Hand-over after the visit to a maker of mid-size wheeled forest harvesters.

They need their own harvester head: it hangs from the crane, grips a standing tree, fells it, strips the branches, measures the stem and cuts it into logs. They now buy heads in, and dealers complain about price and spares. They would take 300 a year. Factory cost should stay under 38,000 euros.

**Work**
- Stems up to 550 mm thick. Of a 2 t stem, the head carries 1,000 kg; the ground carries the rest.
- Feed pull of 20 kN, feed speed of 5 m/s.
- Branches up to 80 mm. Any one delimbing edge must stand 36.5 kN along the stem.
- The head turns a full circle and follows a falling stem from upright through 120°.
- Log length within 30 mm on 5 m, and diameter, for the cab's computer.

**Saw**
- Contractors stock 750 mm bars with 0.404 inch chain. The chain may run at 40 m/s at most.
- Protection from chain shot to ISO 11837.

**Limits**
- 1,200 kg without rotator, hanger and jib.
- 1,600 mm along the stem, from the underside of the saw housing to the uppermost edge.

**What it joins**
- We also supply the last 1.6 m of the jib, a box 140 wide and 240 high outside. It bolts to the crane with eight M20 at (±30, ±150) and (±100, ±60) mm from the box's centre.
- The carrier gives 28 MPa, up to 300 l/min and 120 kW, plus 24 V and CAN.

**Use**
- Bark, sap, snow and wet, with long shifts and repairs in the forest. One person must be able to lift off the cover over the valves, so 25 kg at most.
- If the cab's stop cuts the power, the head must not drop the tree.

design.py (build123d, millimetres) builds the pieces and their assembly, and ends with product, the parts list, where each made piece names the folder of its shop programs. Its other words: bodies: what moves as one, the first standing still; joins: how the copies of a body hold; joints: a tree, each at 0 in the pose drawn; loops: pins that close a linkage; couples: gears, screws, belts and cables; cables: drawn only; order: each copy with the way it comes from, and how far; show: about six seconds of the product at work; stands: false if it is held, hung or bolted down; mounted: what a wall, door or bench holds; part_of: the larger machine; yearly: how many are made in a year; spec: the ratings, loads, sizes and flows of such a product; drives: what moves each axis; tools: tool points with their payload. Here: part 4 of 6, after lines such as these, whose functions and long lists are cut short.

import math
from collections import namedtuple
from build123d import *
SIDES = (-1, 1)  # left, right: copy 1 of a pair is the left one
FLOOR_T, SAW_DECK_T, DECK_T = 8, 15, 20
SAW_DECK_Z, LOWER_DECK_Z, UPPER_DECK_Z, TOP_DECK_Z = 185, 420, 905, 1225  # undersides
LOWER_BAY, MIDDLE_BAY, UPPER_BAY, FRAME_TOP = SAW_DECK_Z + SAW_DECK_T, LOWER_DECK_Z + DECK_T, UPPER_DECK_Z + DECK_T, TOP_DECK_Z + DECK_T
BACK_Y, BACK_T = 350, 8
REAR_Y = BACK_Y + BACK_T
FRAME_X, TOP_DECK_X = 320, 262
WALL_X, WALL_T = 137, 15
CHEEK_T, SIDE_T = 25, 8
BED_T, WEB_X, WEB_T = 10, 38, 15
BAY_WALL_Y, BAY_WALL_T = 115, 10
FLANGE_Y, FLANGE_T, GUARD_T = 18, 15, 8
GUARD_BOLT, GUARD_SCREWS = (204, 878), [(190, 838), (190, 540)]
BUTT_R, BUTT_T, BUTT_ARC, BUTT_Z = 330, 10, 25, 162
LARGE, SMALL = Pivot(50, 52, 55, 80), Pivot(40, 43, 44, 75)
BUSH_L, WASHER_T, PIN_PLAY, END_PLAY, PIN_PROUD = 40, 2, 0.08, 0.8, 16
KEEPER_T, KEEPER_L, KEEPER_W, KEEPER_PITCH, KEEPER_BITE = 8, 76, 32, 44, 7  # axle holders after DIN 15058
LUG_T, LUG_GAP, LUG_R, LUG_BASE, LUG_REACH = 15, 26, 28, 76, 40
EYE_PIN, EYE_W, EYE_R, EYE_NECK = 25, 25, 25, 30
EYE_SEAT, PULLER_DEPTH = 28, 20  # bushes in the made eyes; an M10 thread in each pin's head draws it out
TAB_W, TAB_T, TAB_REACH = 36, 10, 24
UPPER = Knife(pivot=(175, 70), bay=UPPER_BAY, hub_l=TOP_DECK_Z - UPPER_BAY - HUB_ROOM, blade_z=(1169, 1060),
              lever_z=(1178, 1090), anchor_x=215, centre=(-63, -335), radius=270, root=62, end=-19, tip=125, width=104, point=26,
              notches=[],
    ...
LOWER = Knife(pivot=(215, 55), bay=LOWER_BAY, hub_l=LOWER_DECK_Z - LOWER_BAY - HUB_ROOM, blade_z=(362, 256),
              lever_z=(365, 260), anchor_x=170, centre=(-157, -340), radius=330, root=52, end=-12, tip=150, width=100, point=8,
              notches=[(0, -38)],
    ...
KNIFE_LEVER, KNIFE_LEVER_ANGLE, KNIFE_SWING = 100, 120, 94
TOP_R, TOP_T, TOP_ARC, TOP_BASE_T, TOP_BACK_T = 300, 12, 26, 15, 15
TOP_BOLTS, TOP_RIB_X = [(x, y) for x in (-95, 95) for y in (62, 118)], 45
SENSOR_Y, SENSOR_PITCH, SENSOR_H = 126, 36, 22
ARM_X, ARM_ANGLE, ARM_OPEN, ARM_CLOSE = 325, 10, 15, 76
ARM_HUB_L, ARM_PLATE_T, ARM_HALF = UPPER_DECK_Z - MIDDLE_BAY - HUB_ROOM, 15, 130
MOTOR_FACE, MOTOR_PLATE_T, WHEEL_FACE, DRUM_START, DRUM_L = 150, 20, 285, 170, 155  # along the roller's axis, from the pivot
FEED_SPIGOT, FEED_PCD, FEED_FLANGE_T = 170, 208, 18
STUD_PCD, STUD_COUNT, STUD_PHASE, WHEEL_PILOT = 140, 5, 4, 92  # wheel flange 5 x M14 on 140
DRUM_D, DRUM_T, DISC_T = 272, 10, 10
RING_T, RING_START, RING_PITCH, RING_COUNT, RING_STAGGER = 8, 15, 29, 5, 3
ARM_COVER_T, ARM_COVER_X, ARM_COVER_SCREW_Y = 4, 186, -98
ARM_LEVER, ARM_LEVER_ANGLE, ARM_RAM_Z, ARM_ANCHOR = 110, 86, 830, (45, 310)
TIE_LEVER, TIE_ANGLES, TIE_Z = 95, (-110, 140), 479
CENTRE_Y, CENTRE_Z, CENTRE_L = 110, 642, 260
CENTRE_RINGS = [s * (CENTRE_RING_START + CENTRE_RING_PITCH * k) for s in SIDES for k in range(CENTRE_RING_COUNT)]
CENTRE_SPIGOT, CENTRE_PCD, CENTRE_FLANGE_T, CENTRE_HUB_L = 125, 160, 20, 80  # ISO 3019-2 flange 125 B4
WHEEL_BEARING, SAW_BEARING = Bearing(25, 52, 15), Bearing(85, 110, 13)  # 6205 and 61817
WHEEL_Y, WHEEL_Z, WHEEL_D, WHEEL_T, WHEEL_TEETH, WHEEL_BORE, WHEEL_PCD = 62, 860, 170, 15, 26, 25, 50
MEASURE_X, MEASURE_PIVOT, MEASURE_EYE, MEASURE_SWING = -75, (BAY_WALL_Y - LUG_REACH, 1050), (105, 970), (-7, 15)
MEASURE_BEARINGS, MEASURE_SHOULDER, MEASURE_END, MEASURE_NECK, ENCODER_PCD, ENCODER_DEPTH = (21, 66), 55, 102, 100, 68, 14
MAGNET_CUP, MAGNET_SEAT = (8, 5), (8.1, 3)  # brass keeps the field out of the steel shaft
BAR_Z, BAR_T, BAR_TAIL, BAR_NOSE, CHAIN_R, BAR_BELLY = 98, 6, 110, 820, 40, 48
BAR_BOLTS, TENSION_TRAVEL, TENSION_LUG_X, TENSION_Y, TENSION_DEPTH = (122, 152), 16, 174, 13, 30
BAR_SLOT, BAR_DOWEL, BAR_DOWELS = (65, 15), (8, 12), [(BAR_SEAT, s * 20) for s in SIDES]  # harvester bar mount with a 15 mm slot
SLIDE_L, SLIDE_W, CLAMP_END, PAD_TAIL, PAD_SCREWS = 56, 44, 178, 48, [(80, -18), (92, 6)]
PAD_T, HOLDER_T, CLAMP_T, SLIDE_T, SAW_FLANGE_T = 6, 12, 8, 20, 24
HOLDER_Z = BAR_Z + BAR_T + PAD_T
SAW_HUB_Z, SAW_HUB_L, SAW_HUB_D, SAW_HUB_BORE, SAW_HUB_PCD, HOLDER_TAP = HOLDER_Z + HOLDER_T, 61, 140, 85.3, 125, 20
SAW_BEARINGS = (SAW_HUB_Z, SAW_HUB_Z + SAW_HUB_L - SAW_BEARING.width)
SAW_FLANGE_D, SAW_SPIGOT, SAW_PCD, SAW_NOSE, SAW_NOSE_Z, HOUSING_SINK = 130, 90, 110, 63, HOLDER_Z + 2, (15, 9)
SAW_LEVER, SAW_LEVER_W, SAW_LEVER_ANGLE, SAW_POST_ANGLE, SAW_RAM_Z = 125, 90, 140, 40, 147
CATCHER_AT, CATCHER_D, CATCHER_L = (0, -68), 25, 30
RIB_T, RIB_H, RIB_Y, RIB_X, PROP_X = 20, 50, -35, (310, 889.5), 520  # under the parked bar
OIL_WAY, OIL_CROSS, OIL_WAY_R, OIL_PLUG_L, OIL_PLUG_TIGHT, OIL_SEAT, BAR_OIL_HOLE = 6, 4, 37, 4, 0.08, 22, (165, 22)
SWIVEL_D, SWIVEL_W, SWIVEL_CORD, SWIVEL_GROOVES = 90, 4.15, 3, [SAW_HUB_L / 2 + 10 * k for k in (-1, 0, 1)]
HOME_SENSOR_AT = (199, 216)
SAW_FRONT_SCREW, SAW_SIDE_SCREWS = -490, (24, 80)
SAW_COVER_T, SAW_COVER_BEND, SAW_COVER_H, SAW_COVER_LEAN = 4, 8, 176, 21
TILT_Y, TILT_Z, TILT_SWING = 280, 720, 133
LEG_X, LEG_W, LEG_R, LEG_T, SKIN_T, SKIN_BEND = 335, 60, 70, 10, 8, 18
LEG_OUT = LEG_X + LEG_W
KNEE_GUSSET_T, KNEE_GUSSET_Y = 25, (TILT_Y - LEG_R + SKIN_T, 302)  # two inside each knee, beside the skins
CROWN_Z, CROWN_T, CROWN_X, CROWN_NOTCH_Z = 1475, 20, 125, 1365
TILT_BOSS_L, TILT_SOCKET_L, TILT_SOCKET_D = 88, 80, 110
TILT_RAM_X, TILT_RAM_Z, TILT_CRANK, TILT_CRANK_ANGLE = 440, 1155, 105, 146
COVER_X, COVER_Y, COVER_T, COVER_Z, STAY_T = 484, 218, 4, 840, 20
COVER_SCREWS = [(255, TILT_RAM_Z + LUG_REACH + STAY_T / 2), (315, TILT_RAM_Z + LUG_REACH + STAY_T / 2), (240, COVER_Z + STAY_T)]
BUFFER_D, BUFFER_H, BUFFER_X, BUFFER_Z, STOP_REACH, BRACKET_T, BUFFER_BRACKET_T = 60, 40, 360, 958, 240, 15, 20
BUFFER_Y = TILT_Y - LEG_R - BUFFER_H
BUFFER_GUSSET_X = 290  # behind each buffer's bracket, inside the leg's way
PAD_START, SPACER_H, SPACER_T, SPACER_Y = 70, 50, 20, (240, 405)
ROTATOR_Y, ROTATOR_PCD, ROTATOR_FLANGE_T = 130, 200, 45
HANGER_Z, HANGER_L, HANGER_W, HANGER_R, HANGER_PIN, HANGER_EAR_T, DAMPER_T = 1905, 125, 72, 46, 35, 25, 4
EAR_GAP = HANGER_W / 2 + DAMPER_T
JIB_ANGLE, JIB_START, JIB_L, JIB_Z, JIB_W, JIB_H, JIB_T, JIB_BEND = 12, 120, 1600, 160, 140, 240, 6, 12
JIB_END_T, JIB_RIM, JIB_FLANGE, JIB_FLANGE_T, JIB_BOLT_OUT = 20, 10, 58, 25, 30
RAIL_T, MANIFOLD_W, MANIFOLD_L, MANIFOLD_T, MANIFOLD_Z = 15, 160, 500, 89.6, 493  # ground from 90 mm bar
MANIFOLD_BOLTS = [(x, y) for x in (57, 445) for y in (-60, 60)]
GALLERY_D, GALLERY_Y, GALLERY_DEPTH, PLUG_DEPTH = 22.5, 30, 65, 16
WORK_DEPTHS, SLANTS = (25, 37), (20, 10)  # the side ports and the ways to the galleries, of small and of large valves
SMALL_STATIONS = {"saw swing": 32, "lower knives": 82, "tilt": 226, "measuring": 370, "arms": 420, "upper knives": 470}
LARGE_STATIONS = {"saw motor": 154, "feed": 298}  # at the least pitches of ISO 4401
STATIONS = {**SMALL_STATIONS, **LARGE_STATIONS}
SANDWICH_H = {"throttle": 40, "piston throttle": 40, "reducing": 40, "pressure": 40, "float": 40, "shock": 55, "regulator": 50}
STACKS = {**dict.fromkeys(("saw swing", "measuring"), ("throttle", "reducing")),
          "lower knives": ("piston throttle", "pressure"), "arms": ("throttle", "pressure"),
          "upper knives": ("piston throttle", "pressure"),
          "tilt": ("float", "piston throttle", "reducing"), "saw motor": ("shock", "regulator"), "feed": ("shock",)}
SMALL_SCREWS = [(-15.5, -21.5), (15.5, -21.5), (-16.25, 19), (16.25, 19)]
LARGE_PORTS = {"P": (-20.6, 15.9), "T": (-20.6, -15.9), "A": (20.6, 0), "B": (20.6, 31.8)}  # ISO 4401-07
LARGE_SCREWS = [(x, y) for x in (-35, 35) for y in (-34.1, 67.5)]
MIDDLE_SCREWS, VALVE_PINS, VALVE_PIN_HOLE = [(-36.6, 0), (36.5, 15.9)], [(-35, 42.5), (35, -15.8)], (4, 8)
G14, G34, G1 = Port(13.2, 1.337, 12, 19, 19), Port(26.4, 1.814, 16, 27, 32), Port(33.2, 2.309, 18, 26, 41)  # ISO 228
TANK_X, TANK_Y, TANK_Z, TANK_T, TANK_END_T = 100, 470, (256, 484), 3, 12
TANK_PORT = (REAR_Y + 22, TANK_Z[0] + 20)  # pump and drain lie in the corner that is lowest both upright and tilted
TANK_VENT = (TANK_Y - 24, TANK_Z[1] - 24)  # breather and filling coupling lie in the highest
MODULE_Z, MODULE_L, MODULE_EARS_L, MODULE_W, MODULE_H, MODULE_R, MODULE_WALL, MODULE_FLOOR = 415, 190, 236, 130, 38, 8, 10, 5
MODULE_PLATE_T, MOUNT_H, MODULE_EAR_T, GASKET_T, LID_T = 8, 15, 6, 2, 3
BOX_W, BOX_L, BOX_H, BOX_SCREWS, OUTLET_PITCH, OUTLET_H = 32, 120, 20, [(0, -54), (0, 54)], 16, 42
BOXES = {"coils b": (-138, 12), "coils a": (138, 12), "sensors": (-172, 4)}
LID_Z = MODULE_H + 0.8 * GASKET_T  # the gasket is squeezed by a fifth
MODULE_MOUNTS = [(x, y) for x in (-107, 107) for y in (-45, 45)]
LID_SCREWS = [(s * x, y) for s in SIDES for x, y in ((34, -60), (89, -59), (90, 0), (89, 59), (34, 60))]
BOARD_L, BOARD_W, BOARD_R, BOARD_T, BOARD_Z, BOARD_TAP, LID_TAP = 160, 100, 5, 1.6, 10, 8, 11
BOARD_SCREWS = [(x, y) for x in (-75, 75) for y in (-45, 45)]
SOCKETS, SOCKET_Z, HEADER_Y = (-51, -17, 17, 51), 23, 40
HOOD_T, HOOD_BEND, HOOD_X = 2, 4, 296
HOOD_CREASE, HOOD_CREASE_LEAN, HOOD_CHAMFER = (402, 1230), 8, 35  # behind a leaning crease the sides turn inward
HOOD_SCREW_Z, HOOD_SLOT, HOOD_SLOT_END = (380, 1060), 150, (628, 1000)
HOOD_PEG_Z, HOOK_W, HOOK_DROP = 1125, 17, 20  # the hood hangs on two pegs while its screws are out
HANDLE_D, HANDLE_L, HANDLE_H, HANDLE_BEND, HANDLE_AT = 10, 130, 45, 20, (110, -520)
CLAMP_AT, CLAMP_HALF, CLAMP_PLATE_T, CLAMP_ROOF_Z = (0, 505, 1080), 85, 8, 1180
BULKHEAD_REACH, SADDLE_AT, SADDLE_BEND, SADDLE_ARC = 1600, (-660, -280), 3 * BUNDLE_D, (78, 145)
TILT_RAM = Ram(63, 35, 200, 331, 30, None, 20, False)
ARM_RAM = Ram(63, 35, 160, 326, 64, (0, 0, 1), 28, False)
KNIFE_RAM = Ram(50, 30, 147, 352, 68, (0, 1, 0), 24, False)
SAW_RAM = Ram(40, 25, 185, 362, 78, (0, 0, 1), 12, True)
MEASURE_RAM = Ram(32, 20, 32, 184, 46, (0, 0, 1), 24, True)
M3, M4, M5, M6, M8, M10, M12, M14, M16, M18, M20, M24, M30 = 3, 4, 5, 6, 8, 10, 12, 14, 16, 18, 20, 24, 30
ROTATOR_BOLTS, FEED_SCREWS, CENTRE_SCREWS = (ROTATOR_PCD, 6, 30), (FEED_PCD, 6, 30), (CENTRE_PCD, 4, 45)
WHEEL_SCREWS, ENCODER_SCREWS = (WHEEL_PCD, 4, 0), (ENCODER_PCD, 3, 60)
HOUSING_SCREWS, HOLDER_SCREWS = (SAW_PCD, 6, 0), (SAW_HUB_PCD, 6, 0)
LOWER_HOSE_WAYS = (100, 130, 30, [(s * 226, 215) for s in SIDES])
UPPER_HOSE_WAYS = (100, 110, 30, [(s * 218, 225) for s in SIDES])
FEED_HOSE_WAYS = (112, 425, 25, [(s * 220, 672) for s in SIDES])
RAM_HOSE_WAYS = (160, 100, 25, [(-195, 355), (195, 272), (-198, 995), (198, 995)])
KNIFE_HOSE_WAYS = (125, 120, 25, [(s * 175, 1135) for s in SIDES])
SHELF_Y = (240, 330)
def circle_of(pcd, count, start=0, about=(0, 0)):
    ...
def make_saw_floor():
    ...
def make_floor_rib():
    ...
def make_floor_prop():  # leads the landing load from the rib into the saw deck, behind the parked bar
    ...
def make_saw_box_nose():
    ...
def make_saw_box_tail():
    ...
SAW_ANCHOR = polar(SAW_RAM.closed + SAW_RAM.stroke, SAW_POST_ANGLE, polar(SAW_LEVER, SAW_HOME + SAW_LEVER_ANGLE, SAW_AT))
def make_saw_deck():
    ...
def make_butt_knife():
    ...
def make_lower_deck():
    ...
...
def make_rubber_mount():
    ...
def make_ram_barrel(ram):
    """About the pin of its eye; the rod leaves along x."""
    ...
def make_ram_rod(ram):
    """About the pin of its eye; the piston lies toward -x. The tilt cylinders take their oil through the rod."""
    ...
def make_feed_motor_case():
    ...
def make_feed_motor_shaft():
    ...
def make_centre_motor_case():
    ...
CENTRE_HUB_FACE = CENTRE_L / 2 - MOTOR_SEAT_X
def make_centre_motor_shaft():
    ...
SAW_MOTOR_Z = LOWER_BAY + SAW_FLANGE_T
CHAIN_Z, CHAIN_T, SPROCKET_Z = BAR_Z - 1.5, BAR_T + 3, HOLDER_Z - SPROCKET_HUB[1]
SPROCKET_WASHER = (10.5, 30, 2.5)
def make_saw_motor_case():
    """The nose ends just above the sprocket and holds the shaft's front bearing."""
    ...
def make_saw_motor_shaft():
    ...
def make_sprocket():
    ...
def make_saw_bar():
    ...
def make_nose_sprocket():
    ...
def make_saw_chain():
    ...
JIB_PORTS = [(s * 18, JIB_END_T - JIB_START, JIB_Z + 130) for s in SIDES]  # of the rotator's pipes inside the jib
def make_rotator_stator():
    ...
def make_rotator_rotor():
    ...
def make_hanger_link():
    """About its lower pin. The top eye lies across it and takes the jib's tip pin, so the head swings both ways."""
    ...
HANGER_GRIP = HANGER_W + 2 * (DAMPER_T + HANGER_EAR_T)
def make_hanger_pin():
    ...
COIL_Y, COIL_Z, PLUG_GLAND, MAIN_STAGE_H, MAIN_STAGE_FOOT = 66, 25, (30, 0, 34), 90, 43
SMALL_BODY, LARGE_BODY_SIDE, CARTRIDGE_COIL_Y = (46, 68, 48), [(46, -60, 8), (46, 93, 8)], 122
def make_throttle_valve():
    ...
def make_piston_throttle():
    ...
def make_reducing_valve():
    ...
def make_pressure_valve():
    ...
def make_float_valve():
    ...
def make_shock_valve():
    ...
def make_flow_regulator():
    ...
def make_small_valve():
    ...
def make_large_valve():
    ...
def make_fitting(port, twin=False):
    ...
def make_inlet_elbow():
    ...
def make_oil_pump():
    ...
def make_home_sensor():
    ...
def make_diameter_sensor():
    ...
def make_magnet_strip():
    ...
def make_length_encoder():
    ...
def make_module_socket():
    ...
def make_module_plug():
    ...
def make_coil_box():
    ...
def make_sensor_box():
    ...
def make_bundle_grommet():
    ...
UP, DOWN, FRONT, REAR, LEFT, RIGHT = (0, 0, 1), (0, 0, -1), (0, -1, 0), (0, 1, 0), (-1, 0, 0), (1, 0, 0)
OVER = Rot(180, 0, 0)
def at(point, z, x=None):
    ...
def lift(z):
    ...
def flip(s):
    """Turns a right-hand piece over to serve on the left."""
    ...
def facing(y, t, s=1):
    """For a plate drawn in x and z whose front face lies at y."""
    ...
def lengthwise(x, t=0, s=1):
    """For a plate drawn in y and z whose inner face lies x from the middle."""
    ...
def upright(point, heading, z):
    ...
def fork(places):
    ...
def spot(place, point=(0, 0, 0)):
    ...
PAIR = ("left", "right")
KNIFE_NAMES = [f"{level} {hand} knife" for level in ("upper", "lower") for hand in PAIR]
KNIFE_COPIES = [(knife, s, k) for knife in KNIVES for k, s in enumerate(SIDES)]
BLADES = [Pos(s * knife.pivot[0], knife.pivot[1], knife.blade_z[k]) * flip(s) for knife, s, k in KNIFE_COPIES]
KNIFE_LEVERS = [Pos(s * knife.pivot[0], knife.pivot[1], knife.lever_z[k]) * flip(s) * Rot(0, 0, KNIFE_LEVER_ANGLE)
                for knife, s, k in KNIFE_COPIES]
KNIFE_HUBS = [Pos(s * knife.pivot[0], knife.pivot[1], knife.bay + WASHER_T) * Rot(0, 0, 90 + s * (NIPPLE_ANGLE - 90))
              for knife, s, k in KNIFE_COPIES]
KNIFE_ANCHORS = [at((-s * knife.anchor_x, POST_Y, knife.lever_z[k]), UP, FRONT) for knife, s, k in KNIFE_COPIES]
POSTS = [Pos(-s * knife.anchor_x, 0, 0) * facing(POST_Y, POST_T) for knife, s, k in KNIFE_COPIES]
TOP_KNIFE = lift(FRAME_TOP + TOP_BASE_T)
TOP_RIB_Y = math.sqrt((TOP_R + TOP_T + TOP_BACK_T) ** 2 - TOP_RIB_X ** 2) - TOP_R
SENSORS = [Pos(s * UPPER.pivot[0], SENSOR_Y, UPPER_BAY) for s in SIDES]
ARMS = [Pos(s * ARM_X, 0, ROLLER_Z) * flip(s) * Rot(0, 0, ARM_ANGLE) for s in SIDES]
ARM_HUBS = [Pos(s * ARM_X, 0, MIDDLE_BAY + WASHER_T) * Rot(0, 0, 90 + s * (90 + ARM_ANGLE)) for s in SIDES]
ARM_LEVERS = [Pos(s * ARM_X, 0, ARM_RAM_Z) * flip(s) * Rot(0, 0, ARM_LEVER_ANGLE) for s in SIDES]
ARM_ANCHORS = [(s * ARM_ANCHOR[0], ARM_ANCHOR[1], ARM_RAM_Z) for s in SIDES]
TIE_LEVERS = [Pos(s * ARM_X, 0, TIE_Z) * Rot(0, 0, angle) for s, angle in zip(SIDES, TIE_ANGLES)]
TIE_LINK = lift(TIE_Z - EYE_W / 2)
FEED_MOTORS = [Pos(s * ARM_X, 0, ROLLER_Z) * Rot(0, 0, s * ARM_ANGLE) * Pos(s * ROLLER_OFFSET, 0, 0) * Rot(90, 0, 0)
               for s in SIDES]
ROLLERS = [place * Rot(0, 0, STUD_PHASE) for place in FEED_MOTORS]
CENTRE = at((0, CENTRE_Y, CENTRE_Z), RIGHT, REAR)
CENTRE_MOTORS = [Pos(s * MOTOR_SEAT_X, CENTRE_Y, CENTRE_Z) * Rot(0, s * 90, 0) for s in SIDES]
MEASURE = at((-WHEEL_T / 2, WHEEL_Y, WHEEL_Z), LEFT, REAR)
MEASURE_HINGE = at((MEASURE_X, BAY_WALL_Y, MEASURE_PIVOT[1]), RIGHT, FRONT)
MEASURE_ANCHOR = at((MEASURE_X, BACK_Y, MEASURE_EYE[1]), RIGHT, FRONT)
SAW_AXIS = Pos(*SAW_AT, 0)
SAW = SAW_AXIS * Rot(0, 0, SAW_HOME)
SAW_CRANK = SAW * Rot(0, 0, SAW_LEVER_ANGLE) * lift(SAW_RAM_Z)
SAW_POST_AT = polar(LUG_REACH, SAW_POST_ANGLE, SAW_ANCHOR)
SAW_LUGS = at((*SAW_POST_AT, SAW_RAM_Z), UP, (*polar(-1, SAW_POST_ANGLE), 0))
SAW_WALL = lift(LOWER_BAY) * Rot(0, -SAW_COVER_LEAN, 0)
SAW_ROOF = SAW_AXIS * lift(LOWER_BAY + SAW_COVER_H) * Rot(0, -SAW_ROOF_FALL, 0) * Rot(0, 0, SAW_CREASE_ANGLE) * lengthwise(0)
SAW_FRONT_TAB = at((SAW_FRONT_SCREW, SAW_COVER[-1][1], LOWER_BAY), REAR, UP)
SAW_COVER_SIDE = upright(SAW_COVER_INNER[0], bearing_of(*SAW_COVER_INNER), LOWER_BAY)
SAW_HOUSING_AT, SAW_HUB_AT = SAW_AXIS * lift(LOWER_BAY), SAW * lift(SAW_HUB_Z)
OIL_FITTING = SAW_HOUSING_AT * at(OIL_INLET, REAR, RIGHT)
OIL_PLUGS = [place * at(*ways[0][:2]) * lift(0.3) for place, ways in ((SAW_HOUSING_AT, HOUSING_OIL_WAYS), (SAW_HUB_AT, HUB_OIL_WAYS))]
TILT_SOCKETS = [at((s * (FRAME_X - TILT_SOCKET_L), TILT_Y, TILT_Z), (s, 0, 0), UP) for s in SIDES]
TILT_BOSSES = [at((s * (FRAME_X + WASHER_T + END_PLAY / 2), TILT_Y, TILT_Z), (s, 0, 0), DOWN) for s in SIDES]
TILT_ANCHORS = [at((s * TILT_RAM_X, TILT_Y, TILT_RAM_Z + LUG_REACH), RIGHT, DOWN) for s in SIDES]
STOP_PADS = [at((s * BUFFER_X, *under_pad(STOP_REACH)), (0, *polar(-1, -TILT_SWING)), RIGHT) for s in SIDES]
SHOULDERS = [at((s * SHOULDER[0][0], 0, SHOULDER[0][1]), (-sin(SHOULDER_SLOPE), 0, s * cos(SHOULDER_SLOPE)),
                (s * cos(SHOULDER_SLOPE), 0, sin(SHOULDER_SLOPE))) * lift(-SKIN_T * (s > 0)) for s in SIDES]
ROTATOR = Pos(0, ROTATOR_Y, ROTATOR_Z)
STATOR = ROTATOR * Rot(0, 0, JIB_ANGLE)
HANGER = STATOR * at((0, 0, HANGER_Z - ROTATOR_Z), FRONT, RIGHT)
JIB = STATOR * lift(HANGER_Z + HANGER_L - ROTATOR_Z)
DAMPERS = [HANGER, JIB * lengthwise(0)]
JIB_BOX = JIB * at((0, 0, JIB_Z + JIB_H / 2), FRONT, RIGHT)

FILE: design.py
SADDLE = JIB * Pos(0, *SADDLE_AT)
JIB_CLAMP = JIB * at((JIB_W / 2 + CLAMP_HALF, -BULKHEAD_REACH, JIB_Z + JIB_H / 4), DOWN, FRONT)
JIB_FITTINGS = [JIB * at(port, REAR, RIGHT) for port in JIB_PORTS]

MANIFOLD = at((0, REAR_Y + RAIL_T + MANIFOLD_T, MANIFOLD_Z), REAR, UP)
TWIN_STATIONS, SINGLE_STATIONS = ("lower knives", "tilt", "arms", "upper knives"), ("saw swing", "measuring")
WORK_PORTS = {name: [MANIFOLD * at((x + LARGE_PORTS["A"][0] * (name in LARGE_STATIONS), s * MANIFOLD_W / 2,
                                    -WORK_DEPTHS[name in LARGE_STATIONS]), (0, s, 0), RIGHT) for s in SIDES]
              for name, x in STATIONS.items()}
VALVES = {name: MANIFOLD * Pos(x, 0, sum(SANDWICH_H[kind] for kind in STACKS[name])) for name, x in STATIONS.items()}
SANDWICHES = {kind: {name: MANIFOLD * Pos(STATIONS[name], 0, sum(SANDWICH_H[under] for under in stack[:stack.index(kind)]))
                     for name, stack in STACKS.items() if kind in stack} for kind in SANDWICH_H}
INLETS = [MANIFOLD * at((MANIFOLD_L, s * GALLERY_Y, -GALLERY_DEPTH), RIGHT, UP) for s in SIDES]
CLAMP = at(CLAMP_AT, REAR, LEFT)
PUMP = at((-TANK_X, *TANK_PORT), LEFT, REAR)
HOOD_SIDES = [Pos(0, *HOOD_CREASE) * Rot(HOOD_CREASE_LEAN, 0, 0) * flip(s) for s in SIDES]
HANDLES = [place * upright(HOOD_SIDE[1], 90 + HOOD_CHAMFER, 0) * Pos(HANDLE_AT[0], s * HANDLE_AT[1], HOOD_T)
           for place, s in zip(HOOD_SIDES, SIDES)]
MODULE_PLATE = at((0, TANK_Y, MODULE_Z), REAR, LEFT)
BOX_PLACES = {name: MODULE_PLATE * Pos(x, 0, MODULE_PLATE_T) for name, (x, _) in BOXES.items()}
MODULE = MODULE_PLATE * lift(MODULE_PLATE_T + MOUNT_H) * Rot(0, 0, 180)  # its plugs face down
MODULE_SOCKETS = [MODULE * at((x, MODULE_W / 2, SOCKET_Z), REAR, RIGHT) for x in SOCKETS]

# Each cylinder: its size, the name of its pieces, its two pins, their axis, and the bodies at its two ends
Fitted = namedtuple("Fitted", "ram piece base eye axis on moves")
RAMS = {
    **{f"{hand} tilt": Fitted(TILT_RAM, "Tilt", (s * TILT_RAM_X, TILT_Y, TILT_RAM_Z), (s * TILT_RAM_X, *TILT_EYE), (-s, 0, 0),
                              "tilt frame", "frame") for hand, s in zip(PAIR, SIDES)},
    **{f"{hand} arm": Fitted(ARM_RAM, "Arm", a, spot(b, (ARM_LEVER, 0, 0)), DOWN, "frame", f"{hand} arm")
       for hand, a, b in zip(PAIR, ARM_ANCHORS, ARM_LEVERS)},
    **{name: Fitted(KNIFE_RAM, "Knife", spot(a, (LUG_REACH, 0, 0)), spot(b, (KNIFE_LEVER, 0, 0)), (0, 0, s), "frame", name)
       for name, a, b, s in zip(KNIFE_NAMES, KNIFE_ANCHORS, KNIFE_LEVERS, SIDES * 2)},
    "measuring": Fitted(MEASURE_RAM, "Measuring", spot(MEASURE_ANCHOR, (LUG_REACH, 0, 0)), (MEASURE_X, *MEASURE_EYE), LEFT,
                        "frame", "measuring arm"),
    "saw": Fitted(SAW_RAM, "Saw", (*SAW_ANCHOR, SAW_RAM_Z), spot(SAW_CRANK, (SAW_LEVER, 0, 0)), UP, "frame", "saw bar"),
}


def ram_end(fitted, end):
    return at(getattr(fitted, end), fitted.axis, Vector(fitted.eye) - Vector(fitted.base))


def ram_places(piece, end):
    return [ram_end(fitted, end) for fitted in RAMS.values() if fitted.piece == piece]


# Eye pins, with z toward the circlip: two for each cylinder, then the tie link's two and the measuring arm's
PIN_TIPS = {"left tilt": RIGHT, "right tilt": LEFT, "lower right knife": DOWN, "measuring": RIGHT, ("measuring", "base"): LEFT}
EYE_PINS = {**{(name, end): at(getattr(fitted, end), PIN_TIPS.get((name, end), PIN_TIPS.get(name, UP)))
               for name, fitted in RAMS.items() for end in ("base", "eye")},
            **{("tie", hand): at((*eye, TIE_Z), DOWN) for hand, eye in zip(PAIR, TIE_EYES)},
            ("measuring", "pivot"): at((MEASURE_X, *MEASURE_PIVOT), RIGHT)}
BUSHED_EYES = [("saw", "eye"), ("measuring", "pivot"), ("measuring", "eye"), ("tie", "left"), ("tie", "right")]

# Pivot pins, at the face that their keepers lie on: arms, tilt, upper knives, lower knives
PIVOT_PINS = [*[(LARGE, at((s * ARM_X, 0, UPPER_BAY), UP, FRONT)) for s in SIDES],
              *[(LARGE, place * OVER) for place in TILT_SOCKETS],
              *[(SMALL, at((s * UPPER.pivot[0], UPPER.pivot[1], FRAME_TOP), UP, REAR)) for s in SIDES],
              *[(SMALL, at((s * LOWER.pivot[0], LOWER.pivot[1], SAW_DECK_Z), DOWN, (-s, 0, 0))) for s in SIDES]]
KEEPERS = [place * Pos(pivot.pin / 2 - KEEPER_BITE + KEEPER_W / 2, 0, 0) for pivot, place in PIVOT_PINS]
LARGE_HUBS = [*[(place, ARM_HUB_L) for place in ARM_HUBS], *[(place, TILT_BOSS_L) for place in TILT_BOSSES]]
SMALL_HUBS = [(place, knife.hub_l) for place, (knife, s, k) in zip(KNIFE_HUBS, KNIFE_COPIES)]
NIPPLES = [*[place * at((pivot.hub / 2, 0, length / 2), RIGHT) for pivot, hubs in ((LARGE, LARGE_HUBS), (SMALL, SMALL_HUBS))
             for place, length in hubs], *[TIE_LINK * at(*nipple) for nipple in TIE_NIPPLES]]

# Tabs, with z pointing in from the cover that they hold, and that cover's thickness: motor covers, saw cover, hood
TABS = [*[(arm * at((ARM_COVER_X, ARM_COVER_SCREW_Y, s * ARM_HALF), LEFT, (0, 0, -s)), ARM_COVER_T) for arm in ARMS
          for s in SIDES],
        (SAW_FRONT_TAB, SAW_COVER_T),
        *[(SAW_COVER_SIDE * Pos(x, 0, SAW_COVER_T) * Rot(0, 0, 90), SAW_COVER_T) for x in SAW_SIDE_SCREWS],
        *[(at((s * (HOOD_X - HOOD_T), REAR_Y, z), (-s, 0, 0), REAR), HOOD_T) for s in SIDES for z in HOOD_SCREW_Z]]
PEG_TABS = [at((s * (HOOD_X - HOOD_T), REAR_Y, HOOD_PEG_Z), (-s, 0, 0), REAR) for s in SIDES]
GUARD_Y = FLANGE_Y - GUARD_T
GUARD_BOLTS = [at((s * GUARD_BOLT[0], GUARD_Y, GUARD_BOLT[1]), FRONT) for s in SIDES]

# The cheeks of all forks, and how far out their holes lie
CHEEKS = {"Tilt ear": (fork([at((s * TILT_RAM_X, *TILT_EYE), RIGHT, REAR) for s in SIDES]), 0),
          "Arm anchor": (fork([lift(ARM_RAM_Z)]), 0),
          "Cylinder lug": (fork([MEASURE_ANCHOR, MEASURE_HINGE, SAW_LUGS, *TILT_ANCHORS, *KNIFE_ANCHORS]), LUG_REACH),
          "Knife lever": (fork(KNIFE_LEVERS), KNIFE_LEVER), "Arm lever": (fork(ARM_LEVERS), ARM_LEVER),
          "Tie lever": (fork(TIE_LEVERS), TIE_LEVER)}


def valve_screws(points, seat, *stations):
    return [VALVES[name] * Pos(*point, seat) for name in stations for point in points]


def trim_places(window, bay=None):
    """In the back wall, or in the floor of a bay."""
    return [Pos(*centre, bay) * OVER if bay else facing(BACK_Y, BACK_T) * Pos(centre) for centre in window[3]]


def copies(piece, places):
    return [place * piece for place in places]


if __name__ == "__main__":
    assembly = Compound(children=[
        JIB_BOX * lift(JIB_START + JIB_L) * make_jib_flange(),  # Jib flange-1
        *copies(make_jib_half(), [JIB_BOX * Rot(0, 0, angle) for angle in (0, 180)]),  # Jib half
        JIB_BOX * lift(JIB_START - JIB_END_T) * make_jib_end_plate(),  # Jib end plate-1
        *copies(make_jib_cheek(), [JIB * lengthwise(EAR_GAP, HANGER_EAR_T, s) for s in SIDES]),  # Jib cheek
        SADDLE * lengthwise(-JIB_W / 2) * make_hose_saddle(),  # Hose saddle-1
        *copies(make_saddle_cheek(), [SADDLE * lengthwise(JIB_W / 2, JIB_T, s) for s in SIDES]),  # Saddle cheek
        JIB_CLAMP * make_jib_bulkhead(),  # Jib bulkhead-1
        HANGER * make_hanger_link(),  # Hanger link-1
        *copies(make_hanger_pin(), [place * lift(HANGER_GRIP / 2) for place in DAMPERS]),  # Hanger pin
        *copies(make_ring(HANGER_PIN + 0.5, 88, DAMPER_T), [place * lift(z) for place in DAMPERS for z in (HANGER_W / 2, -EAR_GAP)]),  # Friction disc
        *copies(make_ring(HANGER_PIN + 0.5, 70, 4), [place * OVER * lift(HANGER_GRIP / 2) for place in DAMPERS]),  # Disc spring
        *copies(make_nut(M30), [place * OVER * lift(HANGER_GRIP / 2 + 4) for place in DAMPERS]),  # Hanger nut
        STATOR * make_rotator_stator(),  # Rotator stator-1
        ROTATOR * make_rotator_rotor(),  # Rotator rotor-1
        *copies(make_ring(*WASHERS[M16]), [ROTATOR * at((*p, -CROWN_T), DOWN) for p in circle_of(*ROTATOR_BOLTS)]),  # Rotator washer
        *copies(make_hex_bolt(M16, 90), [ROTATOR * at((*p, -CROWN_T - WASHERS[M16][2]), DOWN) for p in circle_of(*ROTATOR_BOLTS)]),  # Rotator bolt
        *copies(make_nut(M16), [ROTATOR * Pos(*p, ROTATOR_FLANGE_T) for p in circle_of(*ROTATOR_BOLTS)]),  # Rotator nut

        lengthwise(0) * make_tilt_front_skin(),  # Tilt front skin-1
        lengthwise(0) * make_tilt_rear_skin(),  # Tilt rear skin-1
        *copies(make_leg_plate(), [Pos(0, TILT_Y, TILT_Z) * lengthwise(x, LEG_T, s) for x in (LEG_X, LEG_OUT - LEG_T) for s in SIDES]),  # Leg plate
        *copies(make_shoulder_plate(), SHOULDERS),  # Shoulder plate
        facing(0, 0) * make_arch_liner(),  # Arch liner-1
        *copies(make_knee_gusset(), [facing(y, KNEE_GUSSET_T, s) for s in SIDES for y in KNEE_GUSSET_Y]),  # Knee gusset
        *copies(make_crown_rib(), [lengthwise(CROWN_X, LEG_T, s) for s in SIDES]),  # Crown rib
        facing(ROTATOR_Y + LEG_T, LEG_T) * make_crown_web(),  # Crown web-1
        lift(CROWN_Z) * make_crown_plate(),  # Crown plate-1
        *copies(make_tilt_boss(), TILT_BOSSES),  # Tilt boss
        *copies(make_tilt_shelf(), [lift(COVER_SCREWS[0][1]) * flip(s) * lift(-STAY_T / 2) for s in SIDES]),  # Tilt shelf
        *copies(make_shelf_gusset(), [Pos(s * LEG_OUT, 0, COVER_SCREWS[0][1] + STAY_T / 2) * facing(y, STAY_T, s) for s in SIDES for y in (SHELF_Y[0] - STAY_T, SHELF_Y[1])]),  # Shelf gusset
        *copies(make_cover_stay(), [lift(COVER_SCREWS[2][1]) * flip(s) * lift(-STAY_T / 2) for s in SIDES]),  # Cover stay
        flip(-1) * make_left_tilt_cover(),  # Left tilt cover-1
        flip(1) * make_right_tilt_cover(),  # Right tilt cover-1
        *copies(make_hex_bolt(M10, 20), [at((s * (COVER_X + COVER_T), y, z), (s, 0, 0)) for s in SIDES for y, z in COVER_SCREWS]),  # Tilt cover screw

        Pos() * make_saw_floor(),  # Saw floor-1
        Pos() * make_saw_box_nose(),  # Saw box nose-1
        lift(FLOOR_T) * make_saw_box_tail(),  # Saw box tail-1
        upright(SAW_POST_AT, SAW_POST_ANGLE + 90, 0) * make_saw_post(),  # Saw post-1
        SAW * upright((RIB_X[1], RIB_Y), 180, 0) * make_floor_rib(),  # Floor rib-1
        SAW * lengthwise(PROP_X) * make_floor_prop(),  # Floor prop-1
        lift(SAW_DECK_Z) * make_saw_deck(),  # Saw deck-1
        Pos(0, -BUTT_R, BUTT_Z) * make_butt_knife(),  # Butt knife-1
        lift(LOWER_DECK_Z) * make_lower_deck(),  # Lower deck-1
        lift(UPPER_DECK_Z) * make_upper_deck(),  # Upper deck-1
        lift(TOP_DECK_Z) * make_top_deck(),  # Top deck-1
        facing(BACK_Y, BACK_T) * make_back_wall(),  # Back wall-1
        *copies(make_lower_side(), [lengthwise(FRAME_X - SIDE_T, SIDE_T, s) for s in SIDES]),  # Lower side
        *copies(make_lower_web(), [Pos(0, BUTT_T, 0) * lengthwise(WEB_X, WEB_T, s) for s in SIDES]),  # Lower web
        facing(BUTT_T + 4, BED_T) * make_lower_bed_strip(),  # Lower bed strip-1
        lengthwise(WALL_X, WALL_T, -1) * make_left_roller_wall(),  # Left roller wall-1
        lengthwise(WALL_X) * make_right_roller_wall(),  # Right roller wall-1
        CENTRE * make_hose_guard(),  # Hose guard-1
        *copies(make_cheek(), [lengthwise(FRAME_X - CHEEK_T, CHEEK_T, s) for s in SIDES]),  # Cheek
        *copies(make_tilt_socket(), TILT_SOCKETS),  # Tilt socket
        *copies(make_wall_flange(), [facing(FLANGE_Y, FLANGE_T, s) for s in SIDES]),  # Wall flange
        facing(BED_T, BED_T) * make_bed_plate(),  # Bed plate-1
        facing(0, BED_T) * make_bed_strip(),  # Bed strip-1
        lengthwise(-WEB_T / 2) * make_spine_web(),  # Spine web-1
        facing(BAY_WALL_Y, BAY_WALL_T) * make_bay_wall(),  # Bay wall-1
        *copies(make_top_gusset(), [lengthwise(TOP_DECK_X - SIDE_T, SIDE_T, s) for s in SIDES]),  # Top gusset
        *copies(make_buffer_bracket(), [facing(BUFFER_Y - BUFFER_BRACKET_T, BUFFER_BRACKET_T, s) for s in SIDES]),  # Buffer bracket
        *copies(make_buffer_gusset(), [Pos(0, BUFFER_Y, UPPER_BAY) * lengthwise(BUFFER_GUSSET_X, BUFFER_BRACKET_T, s) for s in SIDES]),  # Buffer gusset
        *copies(make_tilt_ear(), CHEEKS["Tilt ear"][0]),  # Tilt ear
        *copies(make_stop_pad(), [pad * flip(s) * lift(-BRACKET_T * (s < 0)) for pad, s in zip(STOP_PADS, SIDES)]),  # Stop pad
        *copies(make_ear_web(), [facing(under_pad(PAD_START)[0] - BRACKET_T, BRACKET_T, s) for s in SIDES]),  # Ear web
        *copies(make_ear_spacer(), [Pos(s * TILT_RAM_X, 0, MIDDLE_BAY) * facing(y, SPACER_T) for s in SIDES for y in SPACER_Y]),  # Ear spacer
        *copies(make_wing_gusset(), [facing(REAR_Y - BRACKET_T, BRACKET_T, s) for s in SIDES]),  # Wing gusset
        *copies(make_buffer(), [*[at((s * BUFFER_X, BUFFER_Y, BUFFER_Z), REAR) for s in SIDES], *[pad * lift(BRACKET_T) for pad in STOP_PADS]]),  # Buffer
        *copies(make_cylinder_lug(), CHEEKS["Cylinder lug"][0]),  # Cylinder lug
        *copies(make_arm_anchor(), CHEEKS["Arm anchor"][0]),  # Arm anchor
        *copies(make_upper_post(), POSTS[:2]),  # Upper post
        *copies(make_lower_post(), POSTS[2:]),  # Lower post
        *copies(make_tab(), [*[place for place, t in TABS], *PEG_TABS]),  # Tab
        *copies(make_cap_screw(M10, 12), [place * at((TAB_REACH, 0, 0), DOWN) for place in PEG_TABS]),  # Hood peg
        *copies(make_hex_bolt(M10, 16), [place * at((TAB_REACH, 0, -t), DOWN) for place, t in TABS]),  # Cover screw
        *copies(make_motor_guard(), [facing(GUARD_Y, GUARD_T, s) for s in SIDES]),  # Motor guard
        *copies(make_wear_strip(), [facing(GUARD_Y - GUARD_T, GUARD_T, s) for s in SIDES]),  # Wear strip
        *copies(make_ring(*WASHERS[M14]), GUARD_BOLTS),  # Guard washer
        *copies(make_cap_screw(M14, 25), [place * lift(WASHERS[M14][2]) for place in GUARD_BOLTS]),  # Guard bolt
        *copies(make_button_screw(M10, 20), [at((s * x, GUARD_Y, z), FRONT) for s in SIDES for x, z in GUARD_SCREWS]),  # Guard screw

        *copies(make_arm_pin(), [place for pivot, place in PIVOT_PINS[0:2]]),  # Arm pin
        *copies(make_tilt_pin(), [place for pivot, place in PIVOT_PINS[2:4]]),  # Tilt pin
        *copies(make_upper_knife_pin(), [place for pivot, place in PIVOT_PINS[4:6]]),  # Upper knife pin
        *copies(make_lower_knife_pin(), [place for pivot, place in PIVOT_PINS[6:8]]),  # Lower knife pin
        *copies(make_keeper(), KEEPERS),  # Keeper
        *copies(make_hex_bolt(M10, 20), [place * Pos(0, s * KEEPER_PITCH / 2, KEEPER_T) for place in KEEPERS for s in SIDES]),  # Keeper screw
        *copies(make_bush(LARGE.pin, LARGE.seat), [place * lift(z) for place, length in LARGE_HUBS for z in (0, length - BUSH_L)]),  # Large bush
        *copies(make_bush(SMALL.pin, SMALL.seat), [place * lift(z) for place, length in SMALL_HUBS for z in (0, length - BUSH_L)]),  # Small bush
        *copies(make_bush(EYE_PIN, EYE_SEAT, EYE_W), [EYE_PINS[key] * lift(-EYE_W / 2) for key in BUSHED_EYES]),  # Eye bush
        *copies(make_large_thrust_washer(), [place * lift(z) for place, length in LARGE_HUBS for z in (-WASHER_T, length) if z != TILT_BOSS_L]),  # Large thrust washer
        *copies(make_small_thrust_washer(), [place * lift(z) for place, length in SMALL_HUBS for z in (-WASHER_T, length)]),  # Small thrust washer
        *copies(make_grease_nipple(), NIPPLES),  # Grease nipple
        *copies(make_eye_pin(), EYE_PINS.values()),  # Eye pin
        *copies(make_circlip(CLIP_25), [*[place * lift(EYE_PIN_GROOVE) for place in EYE_PINS.values()], MEASURE * lift(MEASURE_GROOVE)]),  # Circlip

        lift(FRAME_TOP) * make_top_knife_base(),  # Top knife base-1
        TOP_KNIFE * make_top_knife_back(),  # Top knife back-1
        TOP_KNIFE * make_top_blade(),  # Top blade-1
        *copies(make_top_knife_rib(), [TOP_KNIFE * Pos(0, TOP_RIB_Y, 0) * lengthwise(TOP_RIB_X, TOP_BACK_T, s) for s in SIDES]),  # Top knife rib

        *copies(make_ring(*WASHERS[M16]), [TOP_KNIFE * Pos(p) for p in TOP_BOLTS]),  # Top knife washer
        *copies(make_hex_bolt(M16, 35), [TOP_KNIFE * Pos(*p, WASHERS[M16][2]) for p in TOP_BOLTS]),  # Top knife bolt
        *copies(make_upper_knife_hub(), KNIFE_HUBS[:2]),  # Upper knife hub
        *copies(make_lower_knife_hub(), KNIFE_HUBS[2:]),  # Lower knife hub
        *copies(make_upper_knife_arm(), BLADES[:2]),  # Upper knife arm
        *copies(make_lower_knife_arm(), BLADES[2:]),  # Lower knife arm
        *copies(make_upper_blade(), BLADES[:2]),  # Upper blade
        *copies(make_lower_blade(), BLADES[2:]),  # Lower blade
        *copies(make_knife_lever(), CHEEKS["Knife lever"][0]),  # Knife lever
        *copies(make_magnet_strip(), [Pos(s * UPPER.pivot[0], UPPER.pivot[1], UPPER_BAY + SENSOR_H / 2) * flip(s) for s in SIDES]),  # Magnet strip
        *copies(make_diameter_sensor(), SENSORS),  # Diameter sensor
        *copies(make_cap_screw(M5, 30), [place * Pos(s * SENSOR_PITCH / 2, 0, SENSOR_H) for place in SENSORS for s in SIDES]),  # Sensor screw

        *copies(make_arm_hub(), ARM_HUBS),  # Arm hub
        *copies(make_arm_plate(), [arm * lift(z) for arm in ARMS for z in (-ARM_HALF - ARM_PLATE_T, ARM_HALF)]),  # Arm plate
        *copies(make_motor_plate(), [arm * facing(-MOTOR_FACE, MOTOR_PLATE_T) for arm in ARMS]),  # Motor plate
        *copies(make_arm_web(), [arm * Pos(0, MOTOR_PLATE_T - MOTOR_FACE, 0) * lengthwise(-BED_T / 2) for arm in ARMS]),  # Arm web
        *copies(make_roller_guard(), [arm * facing(-MOTOR_FACE, MOTOR_PLATE_T) for arm in ARMS]),  # Roller guard
        *copies(make_arm_lever(), CHEEKS["Arm lever"][0]),  # Arm lever
        *copies(make_tie_lever(), CHEEKS["Tie lever"][0]),  # Tie lever
        TIE_LINK * make_tie_link(),  # Tie link-1
        *copies(make_motor_cover(), ARMS),  # Motor cover
        *copies(make_feed_motor_case(), FEED_MOTORS),  # Feed motor case
        *copies(make_feed_motor_shaft(), ROLLERS),  # Feed motor shaft
        *copies(make_cap_screw(M12, 35), [place * Pos(*p, MOTOR_FACE + FEED_FLANGE_T) for place in FEED_MOTORS for p in circle_of(*FEED_SCREWS)]),  # Feed motor screw
        *copies(make_side_drum(), [place * lift(DRUM_START) for place in ROLLERS]),  # Side drum
        *copies(make_roller_disc(), [place * lift(WHEEL_FACE) for place in ROLLERS]),  # Roller disc
        *copies(make_side_spike_ring(), [place * Rot(0, 0, -s * k * RING_STAGGER) * lift(DRUM_START + RING_START + k * RING_PITCH) for place, s in zip(ROLLERS, SIDES) for k in range(RING_COUNT)]),  # Side spike ring
        *copies(make_nut(M14), [place * Pos(*p, WHEEL_FACE + DISC_T) for place in ROLLERS for p in circle_of(STUD_PCD, STUD_COUNT)]),  # Roller nut

        CENTRE * lift(-CENTRE_L / 2) * make_centre_drum(),  # Centre drum-1
        *copies(make_centre_spike_ring(), [CENTRE * lift(x) for x in CENTRE_RINGS]),  # Centre spike ring
        *copies(make_centre_disc(), [place * lift(CENTRE_HUB_FACE - 12 - LUG_T) for place in CENTRE_MOTORS]),  # Centre disc
        *copies(make_centre_hub(), [place * lift(CENTRE_HUB_FACE - CENTRE_HUB_L) for place in CENTRE_MOTORS]),  # Centre hub
        *copies(make_centre_motor_case(), CENTRE_MOTORS),  # Centre motor case
        *copies(make_centre_motor_shaft(), CENTRE_MOTORS),  # Centre motor shaft
        *copies(make_cap_screw(M12, 35), [place * Pos(*p, CENTRE_FLANGE_T) for place in CENTRE_MOTORS for p in circle_of(*CENTRE_SCREWS)]),  # Centre motor screw

        lengthwise(MEASURE_X - EYE_W / 2) * make_measuring_arm(),  # Measuring arm-1
        MEASURE * make_measuring_housing(),  # Measuring housing-1
        MEASURE * make_measuring_shaft(),  # Measuring shaft-1
        MEASURE * lift(-WHEEL_T) * make_measuring_wheel(),  # Measuring wheel-1
        *copies(make_hex_bolt(M8, 25), [MEASURE * at((*p, -WHEEL_T), DOWN) for p in circle_of(*WHEEL_SCREWS)]),  # Wheel screw
        *copies(make_ring(34.1, *WHEEL_BEARING[1:]), [MEASURE * lift(z) for z in MEASURE_BEARINGS]),  # Wheel bearing outer
        *copies(make_ring(WHEEL_BEARING.bore, 33.6, WHEEL_BEARING.width), [MEASURE * lift(z) for z in MEASURE_BEARINGS]),  # Wheel bearing inner
        MEASURE * lift(12.5) * make_shaft_seal(),  # Shaft seal-1
        MEASURE * lift(MEASURE_SHAFT[-1][1] - MAGNET_SEAT[1]) * make_ring(0, *MAGNET_CUP),  # Encoder magnet-1
        MEASURE * lift(MEASURE_END) * make_length_encoder(),  # Length encoder-1
        *copies(make_cap_screw(M5, 20), [MEASURE * Pos(*p, MEASURE_END + 12) for p in circle_of(*ENCODER_SCREWS)]),  # Encoder screw

        SAW_HOUSING_AT * make_saw_housing(),  # Saw housing-1
        *copies(make_cap_screw(M8, 30), [SAW_HOUSING_AT * Pos(*p, SAW_FLANGE_T - HOUSING_SINK[1]) for p in circle_of(*HOUSING_SCREWS)]),  # Saw housing screw
        *copies(make_ring(97.6, *SAW_BEARING[1:]), [SAW * lift(z) for z in SAW_BEARINGS]),  # Saw bearing outer
        *copies(make_ring(SAW_BEARING.bore, 97.4, SAW_BEARING.width), [SAW * lift(z) for z in SAW_BEARINGS]),  # Saw bearing inner
        SAW_HUB_AT * make_saw_hub(),  # Saw hub-1
        *copies(make_o_ring(SAW_BEARING.bore, SWIVEL_CORD), [SAW_HUB_AT * lift(z) for z in SWIVEL_GROOVES[::2]]),  # Swivel seal
        *copies(make_ring(0, OIL_WAY + OIL_PLUG_TIGHT, OIL_PLUG_L), OIL_PLUGS),  # Oil way plug
        SAW_HOUSING_AT * lift(HOUSING_GROOVE) * make_circlip(CLIP_85),  # Hub circlip-1
        SAW_CRANK * lift(-EYE_W / 2) * make_saw_lever(),  # Saw lever-1
        SAW * lift(HOLDER_Z) * make_bar_holder(),  # Bar holder-1
        SAW * make_shot_guard(),  # Shot guard-1
        *copies(make_sunk_screw(M8, 25), [SAW * at((*p, HOLDER_Z), DOWN) for p in circle_of(*HOLDER_SCREWS)]),  # Holder screw
        SAW * lift(SAW_HUB_Z) * make_tension_slide(),  # Tension slide-1
        SAW * lift(SAW_HUB_Z) * lengthwise(TENSION_LUG_X) * make_tension_lug(),  # Tension lug-1
        SAW * at((TENSION_LUG_X + TAB_T, TENSION_Y, SAW_HUB_Z + SLIDE_T / 2), RIGHT) * make_hex_bolt(M8, 35),  # Tension screw-1
        SAW * lift(BAR_Z + BAR_T) * make_bar_pad(),  # Bar pad-1
        *copies(make_sunk_screw(M8, 16), [SAW * at((*p, BAR_Z + BAR_T), DOWN) for p in PAD_SCREWS]),  # Pad screw
        SAW * lift(BAR_Z) * make_saw_bar(),  # Saw bar-1
        SAW * Pos(BAR_NOSE, 0, BAR_Z + BAR_T / 2) * make_nose_sprocket(),  # Nose sprocket-1
        SAW * lift(BAR_Z - CLAMP_T) * make_bar_clamp(),  # Bar clamp-1
        *copies(make_ring(0, *BAR_DOWEL), [SAW * Pos(*p, BAR_Z - CLAMP_T + 1) for p in BAR_DOWELS]),  # Bar dowel
        *copies(make_bar_bolt(), [SAW * at((x, 0, BAR_Z - CLAMP_T), DOWN) for x in BAR_BOLTS]),  # Bar bolt
        SAW * lift(CHAIN_Z) * make_saw_chain(),  # Saw chain-1
        SAW * Pos(*CATCHER_AT, HOLDER_Z - CATCHER_L) * make_chain_catcher(),  # Chain catcher-1
        SAW * at((*CATCHER_AT, HOLDER_Z - CATCHER_L), DOWN) * make_hex_bolt(M10, 40),  # Catcher screw-1
        SAW_AXIS * lift(SAW_MOTOR_Z) * make_saw_motor_case(),  # Saw motor case-1
        SAW_AXIS * lift(SPROCKET_Z) * make_saw_motor_shaft(),  # Saw motor shaft-1
        *copies(make_cap_screw(M10, 30), [SAW_AXIS * Pos(*p, SAW_MOTOR_Z + 14) for p in SAW_MOTOR_SCREWS]),  # Saw motor screw
        SAW_AXIS * lift(SPROCKET_Z) * make_sprocket(),  # Sprocket-1
        SAW_AXIS * lift(SPROCKET_Z) * OVER * make_ring(*SPROCKET_WASHER),  # Sprocket washer-1
        SAW_AXIS * lift(SPROCKET_Z - SPROCKET_WASHER[2]) * OVER * make_hex_bolt(M10, 20),  # Sprocket screw-1
        Pos(*HOME_SENSOR_AT, LOWER_BAY) * make_home_sensor(),  # Home sensor-1
        SAW_WALL * make_saw_cover_wall(),  # Saw cover wall-1
        SAW_COVER_SIDE * make_saw_cover_side(),  # Saw cover side-1
        SAW_ROOF * make_saw_cover_roof(),  # Saw cover roof-1

        *copies(make_ram_barrel(TILT_RAM), ram_places("Tilt", "base")),  # Tilt cylinder barrel
        *copies(make_ram_rod(TILT_RAM), ram_places("Tilt", "eye")),  # Tilt cylinder rod
        *copies(make_ram_barrel(ARM_RAM), ram_places("Arm", "base")),  # Arm cylinder barrel
        *copies(make_ram_rod(ARM_RAM), ram_places("Arm", "eye")),  # Arm cylinder rod
        *copies(make_ram_barrel(KNIFE_RAM), ram_places("Knife", "base")),  # Knife cylinder barrel
        *copies(make_ram_rod(KNIFE_RAM), ram_places("Knife", "eye")),  # Knife cylinder rod
        *copies(make_ram_barrel(MEASURE_RAM), ram_places("Measuring", "base")),  # Measuring cylinder barrel
        *copies(make_ram_rod(MEASURE_RAM), ram_places("Measuring", "eye")),  # Measuring cylinder rod
        *copies(make_ram_barrel(SAW_RAM), ram_places("Saw", "base")),  # Saw cylinder barrel
        *copies(make_ram_rod(SAW_RAM), ram_places("Saw", "eye")),  # Saw cylinder rod

        *copies(make_manifold_rail(), [at((0, REAR_Y, MANIFOLD_Z + x), REAR, RIGHT) for x, y in MANIFOLD_BOLTS[::2]]),  # Manifold rail
        MANIFOLD * make_manifold(),  # Manifold-1
        *copies(make_cap_screw(M12, 110), [MANIFOLD * Pos(p) for p in MANIFOLD_BOLTS]),  # Manifold screw
        *copies(make_float_valve(), SANDWICHES["float"].values()),  # Float valve
        *copies(make_throttle_valve(), SANDWICHES["throttle"].values()),  # Throttle valve
        *copies(make_piston_throttle(), SANDWICHES["piston throttle"].values()),  # Piston throttle
        *copies(make_reducing_valve(), SANDWICHES["reducing"].values()),  # Reducing valve
        *copies(make_pressure_valve(), SANDWICHES["pressure"].values()),  # Pressure valve
        *copies(make_small_valve(), [VALVES[name] for name in SMALL_STATIONS]),  # Small valve
        *copies(make_cap_screw(M5, 140), valve_screws(SMALL_SCREWS, SMALL_BODY[2], *[name for name in SMALL_STATIONS if name != "tilt"])),  # Small valve screw
        *copies(make_cap_screw(M5, 180), valve_screws(SMALL_SCREWS, SMALL_BODY[2], "tilt")),  # Tilt valve screw
        *copies(make_shock_valve(), SANDWICHES["shock"].values()),  # Shock valve
        *copies(make_flow_regulator(), SANDWICHES["regulator"].values()),  # Flow regulator
        *copies(make_large_valve(), [VALVES[name] for name in LARGE_STATIONS]),  # Large valve
        *copies(make_cap_screw(M10, 110), valve_screws(LARGE_SCREWS, MAIN_STAGE_FOOT, "feed")),  # Large valve screw
        *copies(make_cap_screw(M6, 110), valve_screws(MIDDLE_SCREWS, MAIN_STAGE_FOOT, "feed")),  # Middle valve screw
        *copies(make_cap_screw(M10, 160), valve_screws(LARGE_SCREWS, MAIN_STAGE_FOOT, "saw motor")),  # Saw valve screw
        *copies(make_cap_screw(M6, 160), valve_screws(MIDDLE_SCREWS, MAIN_STAGE_FOOT, "saw motor")),  # Middle saw valve screw
        *copies(make_fitting(G14), [*[place for name in SINGLE_STATIONS for place in WORK_PORTS[name]], OIL_FITTING, *JIB_FITTINGS]),  # Small fitting
        *copies(make_fitting(G14, True), [place for name in TWIN_STATIONS for place in WORK_PORTS[name]]),  # Small tee
        *copies(make_fitting(G34), WORK_PORTS["saw motor"]),  # Large fitting
        *copies(make_fitting(G34, True), WORK_PORTS["feed"]),  # Large tee
        *copies(make_inlet_elbow(), INLETS),  # Inlet fitting
        *copies(make_screw_plug(), [*[MANIFOLD * at((0, s * GALLERY_Y, -GALLERY_DEPTH), LEFT) for s in SIDES], at((TANK_X, *TANK_PORT), RIGHT)]),  # Screw plug
        at((TANK_X, *TANK_VENT), RIGHT) * make_filling_coupling(),  # Filling coupling-1
        at((-TANK_X, *TANK_VENT), LEFT) * make_breather(),  # Breather-1
        *copies(make_edge_trim(FEED_HOSE_WAYS), trim_places(FEED_HOSE_WAYS)),  # Tall edge trim
        *copies(make_edge_trim(RAM_HOSE_WAYS), trim_places(RAM_HOSE_WAYS)),  # Small edge trim
        *copies(make_edge_trim(KNIFE_HOSE_WAYS), trim_places(KNIFE_HOSE_WAYS)),  # Wide edge trim
        *copies(make_edge_trim(LOWER_HOSE_WAYS, DECK_T), trim_places(LOWER_HOSE_WAYS, MIDDLE_BAY)),  # Lower edge trim
        *copies(make_edge_trim(UPPER_HOSE_WAYS, DECK_T), trim_places(UPPER_HOSE_WAYS, UPPER_BAY)),  # Upper edge trim
        lengthwise(0) * make_bundle_bracket(),  # Bundle bracket-1
        *copies(make_bracket_gusset(), [lengthwise(CLAMP_HALF - CLAMP_PLATE_T, CLAMP_PLATE_T, s) for s in SIDES]),  # Bracket gusset
        *copies(make_bundle_grommet(), [CLAMP, JIB_CLAMP]),  # Bundle grommet
        lengthwise(0) * make_tank_shell(),  # Tank shell-1
        *copies(make_tank_end(), [lengthwise(TANK_X - TANK_END_T, TANK_END_T, s) for s in SIDES]),  # Tank end
        PUMP * make_oil_pump(),  # Oil pump-1
        MODULE_PLATE * make_module_plate(),  # Module plate-1
        *copies(make_coil_box(), [BOX_PLACES["coils a"], BOX_PLACES["coils b"]]),  # Coil box
        BOX_PLACES["sensors"] * make_sensor_box(),  # Sensor box-1
        *copies(make_cap_screw(M4, 30), [place * Pos(*p, BOX_H) for place in BOX_PLACES.values() for p in BOX_SCREWS]),  # Box screw
        *copies(make_rubber_mount(), [MODULE * Pos(*p, -MOUNT_H) for p in MODULE_MOUNTS]),  # Rubber mount
        MODULE * make_module_case(),  # Module case-1
        *copies(make_cap_screw(M6, 12), [MODULE * Pos(*p, MODULE_EAR_T) for p in MODULE_MOUNTS]),  # Module screw
        MODULE * lift(BOARD_Z) * make_control_board(),  # Control board-1
        *copies(make_cap_screw(M3, 6), [MODULE * Pos(*p, BOARD_Z + BOARD_T) for p in BOARD_SCREWS]),  # Board screw
        MODULE * lift(MODULE_H) * make_module_gasket(),  # Module gasket-1
        MODULE * lift(LID_Z) * make_module_lid(),  # Module lid-1
        *copies(make_cap_screw(M4, 12), [MODULE * Pos(*p, LID_Z + LID_T) for p in LID_SCREWS]),  # Lid screw
        *copies(make_module_socket(), MODULE_SOCKETS),  # Module socket
        *copies(make_module_plug(), MODULE_SOCKETS),  # Module plug
        lengthwise(0) * make_hood_shell(),  # Hood shell-1
        HOOD_SIDES[0] * make_left_hood_side(),  # Left hood side-1
        HOOD_SIDES[1] * make_right_hood_side(),  # Right hood side-1
        *copies(make_hood_handle(), HANDLES),  # Hood handle
    ])


# ---------------------------------------------------------------- product

S355, WEAR, ALLOY_STEEL = "structural steel S355", "wear steel 450 HB", "alloy steel 42CrMo4"
BLACK, YELLOW, GREY = "#2b3038 paint", "#e3a420 paint", "#8f979e paint"


def made(material, finish, *names, **more):
    return {name: {"folder": name.lower().replace(" ", "_"), "material": material, "finish": finish, **more} for name in names}


def unit(name, grams, finish=BLACK, material="steel", threads=(), **more):
    return {"bought": name, "grams": grams, "finish": finish, "material": material,
            **({"threads": list(threads)} if threads else {}), **more}


def male(d, pitch, z0, z1, x=0, y=0):
    return {"male": True, "d": d, "pitch": pitch, "from": [x, y, z0], "to": [x, y, z1]}


def female(*size):
    return {**male(*size), "male": False}
